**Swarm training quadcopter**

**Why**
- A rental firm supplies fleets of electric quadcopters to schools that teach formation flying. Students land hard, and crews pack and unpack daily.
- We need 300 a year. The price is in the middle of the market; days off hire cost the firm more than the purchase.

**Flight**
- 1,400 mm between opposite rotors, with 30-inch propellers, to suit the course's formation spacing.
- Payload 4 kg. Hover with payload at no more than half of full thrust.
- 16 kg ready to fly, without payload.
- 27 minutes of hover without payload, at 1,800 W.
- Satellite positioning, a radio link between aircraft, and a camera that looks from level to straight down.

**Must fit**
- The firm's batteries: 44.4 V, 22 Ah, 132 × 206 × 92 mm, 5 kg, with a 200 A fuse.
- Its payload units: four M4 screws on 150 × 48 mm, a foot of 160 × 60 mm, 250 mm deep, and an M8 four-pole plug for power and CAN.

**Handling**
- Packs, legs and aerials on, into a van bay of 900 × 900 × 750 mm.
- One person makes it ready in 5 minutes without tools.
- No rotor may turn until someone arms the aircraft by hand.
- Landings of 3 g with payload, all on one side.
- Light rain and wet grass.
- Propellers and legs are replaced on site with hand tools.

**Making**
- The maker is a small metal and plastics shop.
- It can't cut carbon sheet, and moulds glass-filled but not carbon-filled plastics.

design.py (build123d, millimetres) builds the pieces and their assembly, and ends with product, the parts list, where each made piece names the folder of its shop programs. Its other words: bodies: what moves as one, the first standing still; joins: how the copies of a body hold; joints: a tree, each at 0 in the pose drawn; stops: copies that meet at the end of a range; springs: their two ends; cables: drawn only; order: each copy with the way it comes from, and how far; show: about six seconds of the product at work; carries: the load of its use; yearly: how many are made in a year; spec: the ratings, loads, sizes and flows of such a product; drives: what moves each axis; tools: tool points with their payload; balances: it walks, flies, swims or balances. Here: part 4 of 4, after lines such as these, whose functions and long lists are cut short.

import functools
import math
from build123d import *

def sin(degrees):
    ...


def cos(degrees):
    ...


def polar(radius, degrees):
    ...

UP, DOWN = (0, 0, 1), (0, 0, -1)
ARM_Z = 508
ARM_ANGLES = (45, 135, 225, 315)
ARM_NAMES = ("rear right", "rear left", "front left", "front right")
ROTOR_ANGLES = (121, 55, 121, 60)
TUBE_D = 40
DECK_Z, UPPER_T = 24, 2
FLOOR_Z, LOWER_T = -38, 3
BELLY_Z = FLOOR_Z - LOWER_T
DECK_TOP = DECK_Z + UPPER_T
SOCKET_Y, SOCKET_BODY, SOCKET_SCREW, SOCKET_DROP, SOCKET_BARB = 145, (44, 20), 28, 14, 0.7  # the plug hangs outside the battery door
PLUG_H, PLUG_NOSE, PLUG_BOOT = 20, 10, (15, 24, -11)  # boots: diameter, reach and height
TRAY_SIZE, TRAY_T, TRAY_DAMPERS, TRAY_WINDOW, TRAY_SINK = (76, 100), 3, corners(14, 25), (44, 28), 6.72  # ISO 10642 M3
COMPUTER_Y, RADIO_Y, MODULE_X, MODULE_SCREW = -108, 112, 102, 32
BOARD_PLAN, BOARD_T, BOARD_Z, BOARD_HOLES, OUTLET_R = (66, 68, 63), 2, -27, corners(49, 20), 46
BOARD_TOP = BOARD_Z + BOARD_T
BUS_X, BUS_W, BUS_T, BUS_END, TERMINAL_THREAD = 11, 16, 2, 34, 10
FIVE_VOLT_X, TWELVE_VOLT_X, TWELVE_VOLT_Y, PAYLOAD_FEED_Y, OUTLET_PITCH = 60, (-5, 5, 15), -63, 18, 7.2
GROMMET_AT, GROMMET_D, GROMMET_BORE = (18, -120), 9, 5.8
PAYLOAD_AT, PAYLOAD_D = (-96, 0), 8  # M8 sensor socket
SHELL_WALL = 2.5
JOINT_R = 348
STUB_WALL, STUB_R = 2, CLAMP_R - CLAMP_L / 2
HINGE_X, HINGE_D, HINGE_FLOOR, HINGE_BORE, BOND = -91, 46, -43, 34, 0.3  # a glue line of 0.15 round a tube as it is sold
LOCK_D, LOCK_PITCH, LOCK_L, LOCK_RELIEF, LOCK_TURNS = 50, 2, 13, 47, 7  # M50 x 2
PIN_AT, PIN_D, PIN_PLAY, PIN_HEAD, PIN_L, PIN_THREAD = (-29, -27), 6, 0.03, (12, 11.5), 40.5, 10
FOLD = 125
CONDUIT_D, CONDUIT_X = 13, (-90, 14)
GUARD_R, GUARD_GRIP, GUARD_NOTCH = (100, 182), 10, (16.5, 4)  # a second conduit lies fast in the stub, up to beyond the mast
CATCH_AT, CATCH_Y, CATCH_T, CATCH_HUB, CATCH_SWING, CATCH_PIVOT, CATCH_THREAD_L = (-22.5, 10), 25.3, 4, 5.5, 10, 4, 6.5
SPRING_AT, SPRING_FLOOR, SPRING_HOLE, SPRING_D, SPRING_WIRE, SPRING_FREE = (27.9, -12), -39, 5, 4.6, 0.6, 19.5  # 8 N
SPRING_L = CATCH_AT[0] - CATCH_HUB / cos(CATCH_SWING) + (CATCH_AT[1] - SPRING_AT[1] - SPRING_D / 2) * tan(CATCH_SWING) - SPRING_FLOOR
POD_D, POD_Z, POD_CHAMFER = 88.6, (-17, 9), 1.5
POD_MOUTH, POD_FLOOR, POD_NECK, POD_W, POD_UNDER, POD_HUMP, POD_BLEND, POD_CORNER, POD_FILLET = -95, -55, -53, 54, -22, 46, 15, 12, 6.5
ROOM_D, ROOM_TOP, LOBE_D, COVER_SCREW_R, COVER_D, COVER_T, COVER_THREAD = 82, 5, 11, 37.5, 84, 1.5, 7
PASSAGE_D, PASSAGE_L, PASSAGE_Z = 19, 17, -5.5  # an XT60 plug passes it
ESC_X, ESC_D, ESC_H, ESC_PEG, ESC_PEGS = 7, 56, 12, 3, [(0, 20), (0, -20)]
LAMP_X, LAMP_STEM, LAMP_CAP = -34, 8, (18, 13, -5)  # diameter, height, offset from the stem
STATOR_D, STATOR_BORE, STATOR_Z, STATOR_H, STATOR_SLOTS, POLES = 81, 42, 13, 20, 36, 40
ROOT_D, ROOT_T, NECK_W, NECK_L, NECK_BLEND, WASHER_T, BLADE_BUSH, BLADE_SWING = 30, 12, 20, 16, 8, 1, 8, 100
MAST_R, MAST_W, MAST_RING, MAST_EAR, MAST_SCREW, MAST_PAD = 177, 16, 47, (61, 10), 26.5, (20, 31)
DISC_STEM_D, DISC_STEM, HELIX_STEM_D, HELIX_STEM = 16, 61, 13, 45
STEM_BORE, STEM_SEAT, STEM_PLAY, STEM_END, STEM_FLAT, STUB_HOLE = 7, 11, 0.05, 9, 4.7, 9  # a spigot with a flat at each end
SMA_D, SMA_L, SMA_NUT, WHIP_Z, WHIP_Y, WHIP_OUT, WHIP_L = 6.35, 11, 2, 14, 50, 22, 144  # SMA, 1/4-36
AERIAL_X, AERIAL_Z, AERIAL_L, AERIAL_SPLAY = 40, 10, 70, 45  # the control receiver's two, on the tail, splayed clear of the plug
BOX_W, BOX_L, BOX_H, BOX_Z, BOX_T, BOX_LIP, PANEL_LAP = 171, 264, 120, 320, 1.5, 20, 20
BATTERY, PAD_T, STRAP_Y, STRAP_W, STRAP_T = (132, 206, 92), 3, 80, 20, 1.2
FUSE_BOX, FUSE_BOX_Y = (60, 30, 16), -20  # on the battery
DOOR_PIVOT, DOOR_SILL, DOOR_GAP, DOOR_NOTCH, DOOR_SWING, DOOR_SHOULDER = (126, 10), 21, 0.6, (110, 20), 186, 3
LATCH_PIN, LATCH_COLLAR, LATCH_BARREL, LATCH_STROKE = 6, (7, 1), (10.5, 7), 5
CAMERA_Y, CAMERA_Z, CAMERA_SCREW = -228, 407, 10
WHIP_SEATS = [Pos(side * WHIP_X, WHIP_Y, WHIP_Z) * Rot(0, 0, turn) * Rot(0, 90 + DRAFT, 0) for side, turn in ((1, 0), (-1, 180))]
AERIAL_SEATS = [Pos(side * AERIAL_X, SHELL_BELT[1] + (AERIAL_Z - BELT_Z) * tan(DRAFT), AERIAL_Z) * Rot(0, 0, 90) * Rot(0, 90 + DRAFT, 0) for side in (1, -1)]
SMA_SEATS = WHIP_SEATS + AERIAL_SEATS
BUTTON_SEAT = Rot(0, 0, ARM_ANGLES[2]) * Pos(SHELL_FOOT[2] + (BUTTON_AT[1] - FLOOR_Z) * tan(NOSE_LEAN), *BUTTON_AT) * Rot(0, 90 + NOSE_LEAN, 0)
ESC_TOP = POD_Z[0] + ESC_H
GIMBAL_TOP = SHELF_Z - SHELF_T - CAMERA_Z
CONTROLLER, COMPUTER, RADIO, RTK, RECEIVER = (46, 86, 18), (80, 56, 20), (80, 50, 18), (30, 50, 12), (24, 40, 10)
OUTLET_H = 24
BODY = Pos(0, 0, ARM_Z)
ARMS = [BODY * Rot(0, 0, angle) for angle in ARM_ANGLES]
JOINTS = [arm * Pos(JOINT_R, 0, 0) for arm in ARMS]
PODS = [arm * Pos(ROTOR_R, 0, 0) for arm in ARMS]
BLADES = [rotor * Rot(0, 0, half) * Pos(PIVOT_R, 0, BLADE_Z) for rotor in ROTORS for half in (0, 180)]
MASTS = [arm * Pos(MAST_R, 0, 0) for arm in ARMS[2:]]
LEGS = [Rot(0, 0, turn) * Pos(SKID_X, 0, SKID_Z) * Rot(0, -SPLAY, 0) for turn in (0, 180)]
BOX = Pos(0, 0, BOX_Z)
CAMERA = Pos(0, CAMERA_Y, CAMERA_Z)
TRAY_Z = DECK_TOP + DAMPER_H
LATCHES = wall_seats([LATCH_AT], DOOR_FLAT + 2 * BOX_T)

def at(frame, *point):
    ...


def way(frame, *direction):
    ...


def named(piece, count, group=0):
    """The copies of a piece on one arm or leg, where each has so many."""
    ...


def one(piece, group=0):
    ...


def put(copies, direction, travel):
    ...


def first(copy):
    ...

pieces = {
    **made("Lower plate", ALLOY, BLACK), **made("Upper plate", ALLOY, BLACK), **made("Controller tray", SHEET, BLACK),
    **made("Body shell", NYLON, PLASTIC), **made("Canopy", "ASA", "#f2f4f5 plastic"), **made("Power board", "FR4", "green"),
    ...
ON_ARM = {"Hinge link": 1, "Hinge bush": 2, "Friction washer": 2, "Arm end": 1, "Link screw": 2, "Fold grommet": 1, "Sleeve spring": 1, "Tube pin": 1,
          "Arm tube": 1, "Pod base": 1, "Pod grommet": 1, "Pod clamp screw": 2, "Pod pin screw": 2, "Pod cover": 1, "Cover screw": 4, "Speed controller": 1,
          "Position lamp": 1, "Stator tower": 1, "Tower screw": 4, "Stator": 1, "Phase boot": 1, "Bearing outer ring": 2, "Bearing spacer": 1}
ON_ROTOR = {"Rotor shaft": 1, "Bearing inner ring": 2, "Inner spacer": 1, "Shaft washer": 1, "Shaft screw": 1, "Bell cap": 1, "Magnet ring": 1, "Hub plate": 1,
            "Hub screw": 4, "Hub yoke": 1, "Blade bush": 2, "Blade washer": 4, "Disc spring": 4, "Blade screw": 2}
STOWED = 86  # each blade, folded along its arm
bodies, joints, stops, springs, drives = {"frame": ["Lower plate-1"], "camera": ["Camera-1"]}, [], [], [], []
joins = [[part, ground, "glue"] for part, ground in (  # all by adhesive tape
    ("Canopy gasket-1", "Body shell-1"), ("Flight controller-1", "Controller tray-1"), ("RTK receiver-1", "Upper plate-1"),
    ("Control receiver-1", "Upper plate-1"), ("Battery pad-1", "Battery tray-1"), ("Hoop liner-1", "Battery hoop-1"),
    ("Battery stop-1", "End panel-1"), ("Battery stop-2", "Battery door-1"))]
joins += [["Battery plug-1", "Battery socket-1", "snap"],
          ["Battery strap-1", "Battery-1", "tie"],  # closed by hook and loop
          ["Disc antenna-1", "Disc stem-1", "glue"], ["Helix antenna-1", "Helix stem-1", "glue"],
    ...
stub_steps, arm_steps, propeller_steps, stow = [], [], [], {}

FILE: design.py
for k, name in enumerate(ARM_NAMES):
    joint, pod, out, left, right, back = JOINTS[k], PODS[k], way(ARMS[k], 1, 0, 0), way(ARMS[k], 0, 1, 0), way(ARMS[k], 0, -1, 0), way(ARMS[k], -1, 0, 0)
    this = functools.partial(one, group=k)
    these = functools.partial(named, group=k)
    arm, sleeve, catch, rotor = (f"{name} {part}" for part in ("arm", "sleeve", "catch", "rotor"))
    blades = named("Blade CW" if k % 2 else "Blade CCW", 2, k // 2)
    outer, inner, washers = these("Bearing outer ring", 2), these("Bearing inner ring", 2), these("Blade washer", 4)
    bushes, linings, discs = these("Hinge bush", 2), these("Friction washer", 2), these("Hinge spring", 2)
    bodies[arm] = [copy for piece, count in ON_ARM.items() for copy in these(piece, count)]
    bodies[rotor] = [copy for piece, count in ON_ROTOR.items() for copy in these(piece, count)]
    bodies[sleeve], bodies[catch] = [this("Lock sleeve"), this("Sleeve O-ring")], [this("Catch"), this("Catch stud")]

    tucked = {rotor: (ARM_ANGLES[k] + 90 - ROTOR_ANGLES[k] + 180) % 360 - 180, f"{name} blade 1": STOWED, f"{name} blade 2": -STOWED}
    stow.update(tucked)
    joints += [
        {"name": catch, "type": "hinge", "on": "frame", "moves": catch, "at": at(joint, CATCH_AT[0], CATCH_Y, CATCH_AT[1]), "axis": left, "range": [0, CATCH_SWING]},
        # The sleeve locks the arm open. Unlocked, it stays where it is put by its friction washers, to a tilt of 35 degrees, and moves by 8 N at the pod.
        {"name": f"{name} fold", "type": "hinge", "on": "frame", "moves": arm, "at": at(joint, *PIN_AT), "axis": list(DOWN), "range": [0, FOLD],
         "after": {catch: CATCH_SWING, sleeve: 360 * LOCK_TURNS, **tucked}, "holds_by": [linings[1], this("Hinge socket")]},
        # The sleeve is a union nut: it swings with the arm, but its thread runs on the hinge socket, on the frame
        {"name": sleeve, "type": "screw", "on": arm, "moves": sleeve, "at": at(joint, 0, 0, 0), "axis": out, "pitch": LOCK_PITCH, "range": [0, 360 * LOCK_TURNS],
         "after": {catch: CATCH_SWING}, "comes_out": True, "holds_by": [this("Catch"), this("Lock sleeve")]},
        {"name": rotor, "type": "hinge", "on": arm, "moves": rotor, "at": at(pod, 0, 0, STATOR_Z), "axis": list(UP)}]
    stops += [{"joint": catch, "at": end, "between": [this("Catch"), this("Hinge socket")]} for end in (0, CATCH_SWING)]
    stops += [{"joint": f"{name} fold", "at": 0, "between": [this("Arm end"), this("Hinge socket")]},
              {"joint": f"{name} fold", "at": FOLD, "between": [this("Hinge link"), this("Hinge socket")]},
              {"joint": sleeve, "at": 0, "between": [this("Lock sleeve"), this("Sleeve spring")]}]
    for j, (blade, eye) in enumerate(zip(blades, these("Blade eye", 2))):
        swing = f"{name} blade {j + 1}"
        bodies[swing] = [blade, eye]
        joins.append([blade, eye, "overmould"])
        joints.append({"name": swing, "type": "hinge", "on": rotor, "moves": swing, "at": at(BLADES[2 * k + j], 0, 0, 0), "axis": list(UP),
                       "range": [-BLADE_SWING, BLADE_SWING], "holds_by": [washers[2 * j + 1], blade]})
        stops += [{"joint": swing, "at": end, "between": [blade, this("Hub yoke")]} for end in (-BLADE_SWING, BLADE_SWING)]
    springs.append({"copy": this("Catch spring"), "from": ["frame", at(joint, SPRING_FLOOR, *SPRING_AT)], "to": [catch, at(joint, SPRING_FLOOR + SPRING_L, *SPRING_AT)]})
    drives.append({"joint": rotor, "by": [this("Stator"), this("Magnet ring")], "rated": 2.5, "peak": 5.5, "speed": 4100 * 6})  # 0.08 N m/A at 31 and 69 A

    joins += [[this("Stub"), this("Upper clamp"), "clamp"], [this("Stub"), this("Lower clamp"), "clamp"], [this("Hinge socket"), this("Stub"), "glue"],
              [this("Arm tube"), this("Arm end"), "glue"], [this("Tube pin"), this("Arm end"), "glue"],
              [this("Pod base"), this("Arm tube"), "clamp"], [this("Stator"), this("Stator tower"), "glue"],
              [this("Speed controller"), this("Pod cover"), "glue"], [this("Position lamp"), this("Pod cover"), "glue"],
              [this("Magnet ring"), this("Bell cap"), "glue"], [this("Rotor shaft"), this("Bell cap"), "press"], [this("Arm outlet"), "Power board-1", "solder"],
              [this("Pin key"), this("Hinge socket"), "press"], [this("Phase boot"), this("Stator"), "press"], [this("Stub grommet"), this("Stub"), "press"],
              [this("Pod grommet"), this("Pod base"), "press"], [this("Fold grommet"), this("Arm end"), "press"],
              *[[bush, this("Hinge link"), "press"] for bush in bushes], *[[lining, this("Hinge link"), "glue"] for lining in linings],
              *[[bearing, this("Stator tower"), "glue"] for bearing in outer]]

    stub_steps += [
        {"group": f"{name} stub", "steps": [
            first(this("Stub")), put(this("Hinge socket"), out, 55), put(these("Hinge screw", 4)[0::2], left, 12), put(these("Hinge screw", 4)[1::2], right, 12),
            put(this("Pin key"), back, 12), put(this("Catch spring"), out, 50), put(this("Catch"), left, 12), put(this("Catch washer"), left, 12),
            put([this("Catch screw"), this("Catch stud")], left, 14)]},
        put(f"@{name} stub", out, 110)]
    arm_steps += [
        {"group": f"{name} tower", "steps": [
            first(this("Stator tower")), put([outer[1], inner[1]], DOWN, 30), put(this("Bearing spacer"), DOWN, 25),
            put(this("Inner spacer"), DOWN, 25), put([outer[0], inner[0]], DOWN, 12)]},
        {"group": f"{name} bell", "steps": [first(this("Bell cap")), put(this("Magnet ring"), DOWN, 10), put(this("Rotor shaft"), UP, 40)]},
        {"group": f"{name} cover", "steps": [first(this("Pod cover")), put(this("Speed controller"), UP, 15), put(this("Position lamp"), DOWN, 10)]},
        {"group": f"{name} pod", "steps": [
            first(this("Pod base")), put(f"@{name} tower", UP, 20), put(these("Tower screw", 4), DOWN, 40), put(this("Stator"), UP, 50),
            put(f"@{name} bell", UP, 35), put(this("Shaft washer"), DOWN, 30), put(this("Shaft screw"), DOWN, 40), put(this("Phase boot"), DOWN, 30),
            put(f"@{name} cover", DOWN, 20), put(these("Cover screw", 4), DOWN, 12), put(this("Pod grommet"), back, 60)]},
        {"group": f"{name} lock", "steps": [first(this("Lock sleeve")), put(this("Sleeve O-ring"), out, 40)]},
        {"group": f"{name} link", "steps": [
            first(this("Hinge link")), put(bushes[0], UP, 12), put(bushes[1], DOWN, 12), put(linings[0], UP, 5), put(linings[1], DOWN, 5)]},
        put(f"@{name} link", out, 45), put(this("Hinge pin"), UP, 55), put(discs[0], DOWN, 15), put(discs[1], DOWN, 15), put(this("Hinge nut"), DOWN, 15),
        put(this("Arm end"), out, 15), put(these("Link screw", 2), out, 60),  # each link is set on its own socket
        put(this("Arm tube"), out, 45), put(this("Tube pin"), UP, 12), put(this("Sleeve spring"), out, 295), put(f"@{name} lock", out, 330),
        put(f"@{name} pod", out, 45), put(these("Pod pin screw", 2) + these("Pod clamp screw", 2), UP, 30), put(this("Fold grommet"), back, 20)]
    # The blades are paired by their moment to 0.1%, and each propeller is balanced on a mandrel in its register, as each bell is on its shaft.
    propeller_steps += [
        *[{"group": f"moulded {blade}", "steps": [first(eye), put(blade, UP, 15)]} for blade, eye in zip(blades, these("Blade eye", 2))],
        {"group": f"{name} propeller", "steps": [
            first(this("Hub plate")), put(these("Blade bush", 2), UP, 15), put(washers[0::2], UP, 15), *[put(f"@moulded {blade}", UP, 30) for blade in blades],
            put(washers[1::2], UP, 10), put(these("Disc spring", 4)[0::2], UP, 10), put(these("Disc spring", 4)[1::2], UP, 10),
            put(this("Hub yoke"), UP, 15), put(these("Blade screw", 2), UP, 30)]},
        put(f"@{name} propeller", UP, 15), put(these("Hub screw", 4), UP, 35)]

joints.append({"name": "camera tilt", "type": "hinge", "on": "frame", "moves": "camera", "at": at(CAMERA, 0, 0, 0), "axis": [1, 0, 0], "range": [-20, 90]})
drives.append({"joint": "camera tilt", "by": ["Gimbal frame-1", "Camera-1"], "rated": 0.03, "peak": 0.06, "speed": 60})

latches = ("right door latch", "left door latch")
bodies["door"] = ["Battery door-1", "Battery stop-2", *named("Latch body", 2)]
joints.append({"name": "door", "type": "hinge", "on": "frame", "moves": "door", "at": at(BOX, 0, *DOOR_PIVOT), "axis": [-1, 0, 0], "range": [0, DOOR_SWING],
               "after": dict.fromkeys(latches, LATCH_STROKE), "holds_by": ["Latch plunger-1", "Battery tray-1"]})
stops += [{"joint": "door", "at": 0, "between": ["Battery stop-2", "Battery-1"]}, {"joint": "door", "at": DOOR_SWING, "between": ["Battery door-1", "Battery tray-1"]}]
for k, (latch, seat) in enumerate(zip(latches, LATCHES)):
    bodies[latch] = [one("Latch plunger", k)]
    joints.append({"name": latch, "type": "slide", "on": "door", "moves": latch, "at": at(seat, 0, 0, 0), "axis": way(seat, 0, 0, 1), "range": [0, LATCH_STROKE]})
    stops += [{"joint": latch, "at": end, "between": [one("Latch plunger", k), one("Latch body", k)]} for end in (0, LATCH_STROKE)]

leg_steps, rung_steps, brace_steps = [], [], []
for k, leg in enumerate(LEGS):
    out, inward, fore, aft = way(leg, 1, 0, 0), way(leg, -1, 0, 0), way(leg, 0, 1, 0), way(leg, 0, -1, 0)
    struts, tees, rungs, feet, skid = named("Strut", 2, k), named("Tee half", 4, k), named("Rung half", 4, k), named("Foot", 2, k), one("Skid", k)
    joins += [[foot, skid, "press"] for foot in feet] + [[tee, skid, "clamp"] for tee in tees] + [[tee, struts[j // 2], "clamp"] for j, tee in enumerate(tees)]
    joins += [[rung, strut, "clamp"] for rung in rungs for strut in struts] + [[socket, strut, "clamp"] for socket, strut in zip(named("Leg socket", 2, k), struts)]
    leg_steps += [
        {"group": f"leg {k + 1}", "steps": [
            first(skid), put(tees[1::2], inward, 20), put(struts, out, 20), put(tees[0::2], out, 20), put(named("Tee screw", 4, k)[0::2], out, 18),
            put(named("Tee screw", 4, k)[1::2], inward, 18), put(rungs[1], inward, 20), put(rungs[0], out, 20), put(named("Lower rung screw", 2, k), out, 35),
            put(named("Lower rung nut", 2, k), inward, 10), put(feet[0], fore, 50), put(feet[1], aft, 50)]},
        put(f"@leg {k + 1}", way(leg, 0, 0, -1), 40), put(named("Leg bolt", 2, k), aft, 35), put(named("Leg clamp screw", 4, k), aft, 18),
        put(named("Leg nut", 2, k), fore, 10)]
    rung_steps += [put(rungs[3], inward, 16), put(rungs[2], out, 20)]
    brace_steps += [put(named("Upper rung screw", 2, k), out, 40), put(named("Upper rung nut", 2, k), inward, 12)]
for k in range(2):
    joins += [[one(half, k), one("Stub", k + 2), "clamp"] for half in ("Mast saddle", "Mast strap")] + [[one("Mast grommet", k), one("Stub", k + 2), "press"]]

RIGHT, LEFT, FRONT, REAR = (1, 0, 0), (-1, 0, 0), (0, -1, 0), (0, 1, 0)
PAST_DISC = [[0, 0, 30], [10, 15, 0], [0, 0, 110]]  # deck and canopy come off past the disc antenna
wall_nuts, panel_screws = named("Wall nut", 6), named("Panel screw", 4)
order = [
    {"group": "shell", "steps": [
        first("Body shell-1"), put("Grommet-1", UP, 8), put("Stop button-1", way(BUTTON_SEAT, 0, 0, 1), 20), put("Button nut-1", way(BUTTON_SEAT, 0, 0, -1), 13),
        *[put(one("Antenna socket", k), way(seat, 0, 0, -1), 15) for k, seat in enumerate(SMA_SEATS)],
        *[put(one("Antenna nut", k), way(seat, 0, 0, 1), 12) for k, seat in enumerate(SMA_SEATS)],
        put("Payload socket-1", DOWN, 15), put("Payload socket nut-1", UP, 15)]},
    {"group": "hoop", "steps": [first("Battery hoop-1"), put(named("Hoop nut", 4), UP, 8), put("Hoop liner-1", DOWN, 100)]},
    {"group": "front", "steps": [first("End panel-1"), put("Battery stop-1", REAR, 10)]},
    {"group": "door", "steps": [first("Battery door-1"), put("Battery stop-2", FRONT, 10)]},
    {"group": "box", "steps": [
        first("Battery tray-1"), put(named("Floor nut", 4) + named("Payload nut", 4), UP, 8),
        put(wall_nuts[:3], LEFT, 8), put(wall_nuts[3:], RIGHT, 8), put("Battery pad-1", UP, 20),
        {"put": ["@hoop"], "path": [[0, 0, 2.5], [0, 240, 0]]}, put(named("Hoop screw", 4), DOWN, 12),
        put("@front", FRONT, 40), put(panel_screws[:2], RIGHT, 12), put(panel_screws[2:], LEFT, 12)]},
    {"group": "power", "steps": [first("Power board-1"), put(named("Arm outlet", 4) + named("Bus bar", 2), UP, 10)]},
    {"group": "deck", "steps": [
        first("Upper plate-1"), put(named("Front canopy post", 2) + named("Rear canopy post", 2), UP, 10), put(named("Canopy post screw", 4), DOWN, 14),
        put(named("Tray damper", 4), UP, 10), put(named("Mount screw", 4), DOWN, 12), put("Controller tray-1", UP, 10), put(named("Tray screw", 4), UP, 12),
        put(["Flight controller-1", "Companion computer-1", "Mesh radio-1", "RTK receiver-1", "Control receiver-1"], UP, 25), put(named("Module screw", 4), DOWN, 12)]},
    {"group": "eye", "steps": [first("Camera shelf-1"), put(["Gimbal frame-1", "Camera-1"], DOWN, 40), put(named("Camera screw", 2), UP, 12)]},
    *[{"group": f"{name.lower()} mast", "steps": [first(f"{name} stem-1"), put(f"{name} antenna-1", UP, 12)]} for name in ("Disc", "Helix")],
    first("Lower plate-1"), put(named("Box nut", 4) + named("Leg doubler", 4), UP, 8), put(named("Leg socket", 4), DOWN, 20), put(named("Leg screw", 8), UP, 20), *leg_steps,
    put(named("Camera damper", 4), DOWN, 10), put(named("Damper screw", 4), UP, 12),
    put("@shell", UP, 20), put(named("Shell screw", 8), DOWN, 15), put(named("Lower clamp", 4), UP, 85), put(named("Floor screw", 16), DOWN, 20),
    put("Battery socket-1", UP, 95), put(named("Socket screw", 2), DOWN, 14),
    put(named("Box spacer", 4), DOWN, 10), put("@box", DOWN, 40), put(named("Box bolt", 4), DOWN, 170),
    put("@power", UP, 75), put(named("Board screw", 4) + named("Terminal screw", 2), UP, 80),
    *stub_steps, put(named("Upper clamp", 4), UP, 45), put(named("Clamp bolt", 16) + named("Key screw", 4), UP, 45),
    *rung_steps, put(named("Cross brace", 2), DOWN, 60), put(named("Brace screw", 4), DOWN, 12), *brace_steps,
    *arm_steps,
    put(named("Mast grommet", 2), UP, 10), put(named("Mast strap", 2), DOWN, 25), put(named("Mast saddle", 2), UP, 25), put(named("Mast screw", 4), UP, 25),
    put("@disc mast", UP, 15), put("@helix mast", UP, 15), *[put(one("Stem screw", k), way(mast, 0, 1, 0), 12) for k, mast in enumerate(MASTS)],
    *[put(one("Stub grommet", k), way(arm, -1, 0, 0), 42) for k, arm in enumerate(ARMS)],
    {"put": ["@deck"], "path": PAST_DISC}, put(named("Deck screw", 8), UP, 30),
    *[put(aerial, way(seat, 0, 0, 1), 10) for aerial, seat in zip(named("Whip antenna", 2) + named("Receiver aerial", 2), SMA_SEATS)],
    put("@eye", DOWN, 20), put(named("Shelf screw", 4), DOWN, 12),
    *propeller_steps,
    {"put": ["Canopy gasket-1"], "in_place": "wound"}, {"put": ["Canopy-1"], "path": PAST_DISC}, put(named("Canopy screw", 4), UP, 20),
    put("Battery-1", REAR, 260), {"put": ["Battery strap-1"], "in_place": "threaded"},
    put("@door", REAR, 40), *[put(one("Door screw", k), out, 12) for k, out in enumerate((RIGHT, LEFT))],
    *[put([one("Latch body", k), one("Latch plunger", k)], out, 10) for k, out in enumerate((RIGHT, LEFT))], put("Battery plug-1", DOWN, 12)]


def cable(d, colour, *stations):
    """Each station: body, frame, point and direction in that frame."""
    return {"d": d, "finish": f"{colour} rubber", "through": [[body, at(frame, *point), way(frame, *direction)] for body, frame, point, direction in stations]}


def inboard(d, colour, *stations):
    return cable(d, colour, *[("frame", BODY, point, direction) for point, direction in stations])


def to_camera(aside):
    """Through the grommet in the floor, and forward under the nose."""
    x, y = GROMMET_AT[0] + aside, GROMMET_AT[1]
    return [((x, y, -28), DOWN), ((x, y, BELLY_Z - 2), DOWN), ((x + 2, -140, -58), FRONT), ((30 + aside, CAMERA_Y + 9, CAMERA_Z + GIMBAL_TOP - 21 - ARM_Z), FRONT)]


# Supply rails
#   44.4 V (50.4 V full): battery with its 200 A fuse, two 25 mm2 leads, latching 250 A plug (the isolator, outside the door), two bus bars, power board.
#     At 4400 rpm each motor's back EMF is 36.7 V; winding and controller drop 2.9 V, battery and leads 3.4 V, which leaves 1.4 V in hand.
#     Each speed controller (80 A) limits itself to 4100 rpm, and to 48 A from the battery, 192 A in all. It hangs on an XT60 outlet behind its own 80 A fuse,
#     by two 12 AWG leads, and feeds its stator with up to 69 A through the phase plug.
#   Four 5 A converters that bear 65 V lie behind a surge diode, and each behind 1 ohm and a second one, which holds 64 V when the first lets by 75.
#   Feeds and signal cables of 2.5 and 3 have several cores, the return among them.
#   5 V, 3 A, twice, each behind its own 3 A fuse: power board to both inputs of the flight controller, with the battery's voltage;
#     from there to the control receiver and the disc antenna, 1 A in all.
#   12 V, 3 A, twice, behind a third fuse: one to the companion computer, which feeds the RTK receiver by USB, 0.9 A; one to the mesh radio and to the camera
#     with its tilt motor and encoder, 0.8 A.
#   44.4 V, 2 A, behind a fourth fuse: power board to the payload socket, by an orange lead on a JST VH plug; the others are JST XH, and don't fit it.
# Signals
#   Flight controller to each speed controller: CAN, which also reports current and speed. The motors have no brakes or encoders.
#   Each position lamp hangs on its speed controller.
#   The stop button is the flight controller's safety input: it cuts all four drives, which stay off after the battery is plugged in until it is pressed
#   and a start command then comes by radio.
#   The base station's corrections come by mesh radio, computer and USB to the RTK receiver, which has a data lead each way to the flight controller.
#   Computer to the camera: pictures and tilt; to the payload socket: CAN.
#   Helix antenna to the RTK receiver, both whips to the mesh radio, both tail aerials to the control receiver: coaxial cables.
PORT_Z = TRAY_Z + TRAY_T + CONTROLLER[2] / 2
PORT_X, PORT_Y = CONTROLLER[0] / 2 - 1.5, CONTROLLER[1] / 2 - 1.5
COMPUTER_PORT = (COMPUTER_Y + COMPUTER[1] / 2 - 1.5, DECK_TOP + COMPUTER[2] / 2)
RADIO_PORT = (RADIO_Y - RADIO[1] / 2 + 1.5, DECK_TOP + RADIO[2] / 2)
RTK_PORT = (MODULE_X - RTK[0] / 2 + 1.5, DECK_TOP + RTK[2] / 2)
RECEIVER_PORT = (RECEIVER[0] / 2 - MODULE_X - 1.5, DECK_TOP + RECEIVER[2] / 2)
RECEIVER_LEADS = [(2.9, "red"), (5, "black"), (7.1, "white")]  # 5 V, ground and data

RTK_LEADS = [(2.9, "black"), (5, "white"), (7.1, "yellow")]  # ground, data out and data in
ESC_WALL = ESC_X + 10 - ESC_D / 2
COIL_R, COIL_TURN, COIL_STEPS = 15.5, 540, 18
COIL_L = JOINT_R + CONDUIT_X[0] - GUARD_R[1]


def on_coil(y, z, share):
    """A lead spreads from its place in one conduit into a close coil, and gathers again opposite that place in the other."""
    radius = COIL_R - (COIL_R - math.hypot(y, z)) * cos(180 * share) ** 8
    return Vector(GUARD_R[1] + COIL_L * (share + 0.1 * sin(360 * share)), *polar(radius, math.degrees(math.atan2(z, y)) + COIL_TURN * share))


cables = []
for k, name in enumerate(ARM_NAMES):
    arm, frame, pod = f"{name} arm", ARMS[k], PODS[k]
    sx, sy = (round(v) for v in polar(math.sqrt(2), ARM_ANGLES[k]))

    def across_fold(y, z):
        return [*[("frame", JOINTS[k], (x, y, z), RIGHT) for x in (CONDUIT_X[0], HINGE_FLOOR)], *[(arm, JOINTS[k], (x, y, z), RIGHT) for x in (0, CONDUIT_X[1])]]

    def past_mast(y, z):
        return [("frame", frame, (x, y, z), RIGHT) for x in GUARD_R]

    def through_arm(y, z):
        """A loose coil outboard of the mast holds 70 of slack; the fold draws out 55."""
        shares = [q / COIL_STEPS for q in range(1, COIL_STEPS)]
        coil = [("frame", frame, on_coil(y, z, s), on_coil(y, z, s + 0.01) - on_coil(y, z, s - 0.01)) for s in shares]
        return [*past_mast(y, z), *coil, *across_fold(-y, -z), *[(arm, pod, (x, -y, PASSAGE_Z - z), RIGHT) for x in (POD_FLOOR, POD_FLOOR + PASSAGE_L)]]

    # Slit corrugated conduits sheathe the three leads, and are tied on them. The stub's grommet holds one, so nothing moves beside the mast's lead.
    # The arm's grommet holds the one in the fold, which is stiff enough to slide back into the stub.
    cables += [cable(CONDUIT_D, "black", *past_mast(0, 0)), cable(CONDUIT_D, "black", *across_fold(0, 0))]
    for side, colour in ((1, "red"), (-1, "black")):
        y = side * OUTLET_PITCH / 2
        cables.append(cable(4.5, colour, ("frame", frame, (OUTLET_R, y, BOARD_TOP + OUTLET_H), UP), ("frame", frame, (OUTLET_R + 15, y, 14), RIGHT),
                            *through_arm(side * 2.3, 1.3), (arm, pod, (ESC_WALL, -1.2 * y, ESC_TOP - 3.5), RIGHT)))
    cables.append(cable(3, "grey", ("frame", BODY, (sx * PORT_X, sy * 15, PORT_Z), (sx, 0, 0)), ("frame", BODY, (sx * 54, sy * 12, DECK_TOP + 2), DOWN),
                        ("frame", BODY, (sx * 52, sy * 14, 10), DOWN), ("frame", frame, (STUB_R, -sx * sy * 12, -3), RIGHT),
                        *through_arm(0, -2.2), (arm, pod, (ESC_WALL, 0, ESC_TOP - 2), RIGHT)))
    for y, colour in ((0.7, "white"), (-0.7, "black")):
        cables.append(cable(1.2, colour, (arm, pod, (LAMP_X, y, POD_Z[0] - COVER_T + 4), UP), (arm, pod, (LAMP_X + 4, y, ESC_TOP - 5.5), RIGHT),
                            (arm, pod, (ESC_WALL, y, ESC_TOP - 5.5), RIGHT)))
LEAD_START = (FUSE_BOX_Y + FUSE_BOX[1] / 2, BOX_Z - ARM_Z + BOX_T + PAD_T + BATTERY[2] + FUSE_BOX[2] / 2)
LEAD_END = (SOCKET_Y - PLUG_BOOT[1], FLOOR_Z - SOCKET_DROP + PLUG_BOOT[2])
for side, colour in ((1, "red"), (-1, "black")):
    cables += [inboard(11, colour, ((side * BUS_X, *LEAD_START), REAR), ((side * (BUS_X + 16), (LEAD_START[0] + LEAD_END[0]) / 2, LEAD_END[1] - 12), (0, 1, 0.2)),
                       ((side * BUS_X, *LEAD_END), REAR)),
               inboard(3, "red", ((side * FIVE_VOLT_X, 0, BOARD_TOP), UP), ((side * 60, 16, DECK_Z), UP), ((side * 40, 27, PORT_Z), (-side, 0, 0)),
                       ((side * PORT_X, 27, PORT_Z), (-side, 0, 0)))]
cables += [
    inboard(3, "red", ((TWELVE_VOLT_X[0], TWELVE_VOLT_Y, BOARD_TOP), UP), ((0, -58, DECK_Z), UP), ((0, -70, COMPUTER_PORT[1]), FRONT), ((0, *COMPUTER_PORT), FRONT)),
    inboard(3, "red", ((TWELVE_VOLT_X[1], TWELVE_VOLT_Y, BOARD_TOP), UP), ((4, -25, 10), REAR), ((0, 40, 12), REAR), ((0, 57, DECK_TOP), (0, 0.6, 1)), ((0, *RADIO_PORT), REAR)),
    inboard(2.5, "red", ((TWELVE_VOLT_X[2], TWELVE_VOLT_Y, BOARD_TOP), UP), ((15, -85, -8), FRONT), *to_camera(-1.5)),
    inboard(2.5, "orange", ((-FIVE_VOLT_X, PAYLOAD_FEED_Y, BOARD_TOP), UP), ((-78, 10, -6), LEFT), ((PAYLOAD_AT[0], 1.5, FLOOR_Z + 12), DOWN)),
    inboard(2.5, "grey", ((1.5 - COMPUTER[0] / 2, COMPUTER_Y + 14, COMPUTER_PORT[1]), LEFT), ((-62, -60, 35), REAR), ((-68, -14, DECK_Z), DOWN),
            ((PAYLOAD_AT[0], -1.5, FLOOR_Z + 12), DOWN)),
    inboard(3, "grey", ((-PORT_X, -27, PORT_Z), LEFT), ((-56, -70, 42), FRONT), ((1.5 - COMPUTER[0] / 2, COMPUTER_Y, COMPUTER_PORT[1]), RIGHT)),
    inboard(3, "blue", ((-14, *COMPUTER_PORT), REAR), ((-28, -40, 32), REAR), ((-28, 40, 32), REAR), ((-14, *RADIO_PORT), REAR)),
    *[inboard(2, colour, ((PORT_X, y, PORT_Z), RIGHT), ((RTK_PORT[0], y, RTK_PORT[1]), RIGHT)) for y, colour in RTK_LEADS],
    inboard(3, "blue", ((COMPUTER[0] / 2 - 1.5, COMPUTER_Y, COMPUTER_PORT[1]), RIGHT), ((82, -72, 33), (1, 1, 0)), ((MODULE_X, 1.5 - RTK[1] / 2, RTK_PORT[1]), REAR)),
    *[inboard(2, colour, ((-PORT_X, y, PORT_Z), LEFT), ((RECEIVER_PORT[0], y, RECEIVER_PORT[1]), LEFT)) for y, colour in RECEIVER_LEADS],
    inboard(3, "black", ((14, *COMPUTER_PORT), REAR), ((15, -57, DECK_Z), DOWN), ((19, -85, -2), FRONT), *to_camera(1.3)),
    cable(2.5, "white", ("frame", BODY * BUTTON_SEAT, (0, 0, -14), DOWN), ("frame", BODY, (-10, -85, -8), (0.6, 1, 0)), ("frame", BODY, (7, -56, 15), UP),
          ("frame", BODY, (9, -56, 36), UP), ("frame", BODY, (10, -PORT_Y, PORT_Z), REAR))]
for mast, stem, side, end in ((2, DISC_STEM, -1, [((-64, -5, 34), UP), ((-PORT_X, -5, PORT_Z), RIGHT)]),
                              (3, HELIX_STEM, 1, [((66, -15, DECK_Z - 2), UP), ((76, -15, RTK_PORT[1]), RIGHT), ((RTK_PORT[0], -15, RTK_PORT[1]), RIGHT)])):
    cables.append(cable(2.5, "black", ("frame", ARMS[mast], (MAST_R, 0, MAST_PAD[1] + stem + STEM_END + 0.5), DOWN), ("frame", ARMS[mast], (MAST_R, 0, TUBE_D / 2 - 1), DOWN),
                        ("frame", ARMS[mast], (MAST_R - 9, 0, TUBE_D / 2 - 10), LEFT),
                        *[("frame", ARMS[mast], (x, 0, GUARD_NOTCH[0] - 0.5), LEFT) for x in (MAST_R - 40, GUARD_R[0])], ("frame", ARMS[mast], (STUB_R - 2, side * 11, 5), LEFT),
                        ("frame", BODY, (side * 55, -19, 5), (side, 1, 0)), *[("frame", BODY, point, direction) for point, direction in end]))
for seat, side in zip(WHIP_SEATS, (1, -1)):
    way_down = [((RADIO[0] / 2 - 1.5, RADIO_Y, RADIO_PORT[1]), RIGHT), ((68, 60, 38), FRONT), ((69, 14, DECK_Z), DOWN), ((88, 10, 10), RIGHT), ((108, 36, WHIP_Z), (0.3, 1, 0))]
    cables.append(cable(2, "brown", *[("frame", BODY, (side * p[0], *p[1:]), (side * d[0], *d[1:])) for p, d in way_down],
                        ("frame", BODY * seat, (0, 0, -SHELL_WALL - 7), UP)))
for seat, side in zip(AERIAL_SEATS, (1, -1)):
    way_back = [((RECEIVER_PORT[0], side - 10, RECEIVER_PORT[1]), RIGHT), ((-70, side - 10, DECK_Z - 2), DOWN), ((-40, side - 6, 4), RIGHT), ((side * 3 - 12, 40, 5), REAR),
                ((side * 14, 110, AERIAL_Z), (side * 0.4, 1, 0))]
    cables.append(cable(1.5, "brown", *[("frame", BODY, point, direction) for point, direction in way_back], ("frame", BODY * seat, (0, 0, -SHELL_WALL - 7), UP)))


def all_four(part, value):
    return {f"{name} {part}": value for name in ARM_NAMES}


product = {
    "name": "Swarm training quadcopter",
    "yearly": 300,
    "pieces": pieces, "bodies": bodies, "joins": joins, "joints": joints, "stops": stops, "springs": springs, "drives": drives, "cables": cables, "order": order,
    "balances": True,
    "tools": [{"on": "Battery tray-1", "at": [0, 0, BOX_Z], "payload_kg": 4}],
    "carries": [{"on": ["Battery tray-1"], "newtons": 40}],
    "show": [
        {"move": {**stow, **all_four("catch", CATCH_SWING)}, "seconds": 0.6},
        {"move": all_four("sleeve", 360 * LOCK_TURNS), "seconds": 0.5},
        {"move": all_four("fold", FOLD), "seconds": 1},
        {"move": all_four("fold", 0), "seconds": 1},
        {"move": all_four("sleeve", 0), "seconds": 0.5},
        {"move": {**dict.fromkeys(stow, 0), **all_four("catch", 0)}, "seconds": 0.6},
        {"move": {**{f"{name} rotor": (-1) ** k * 2880 for k, name in enumerate(ARM_NAMES)}, "camera tilt": 75}, "seconds": 2.5, "steady": True},
    ],
    "spec": {"grams": 16000, "volts": 44.4, "watts": 1800, "run_hours": 0.45},
}
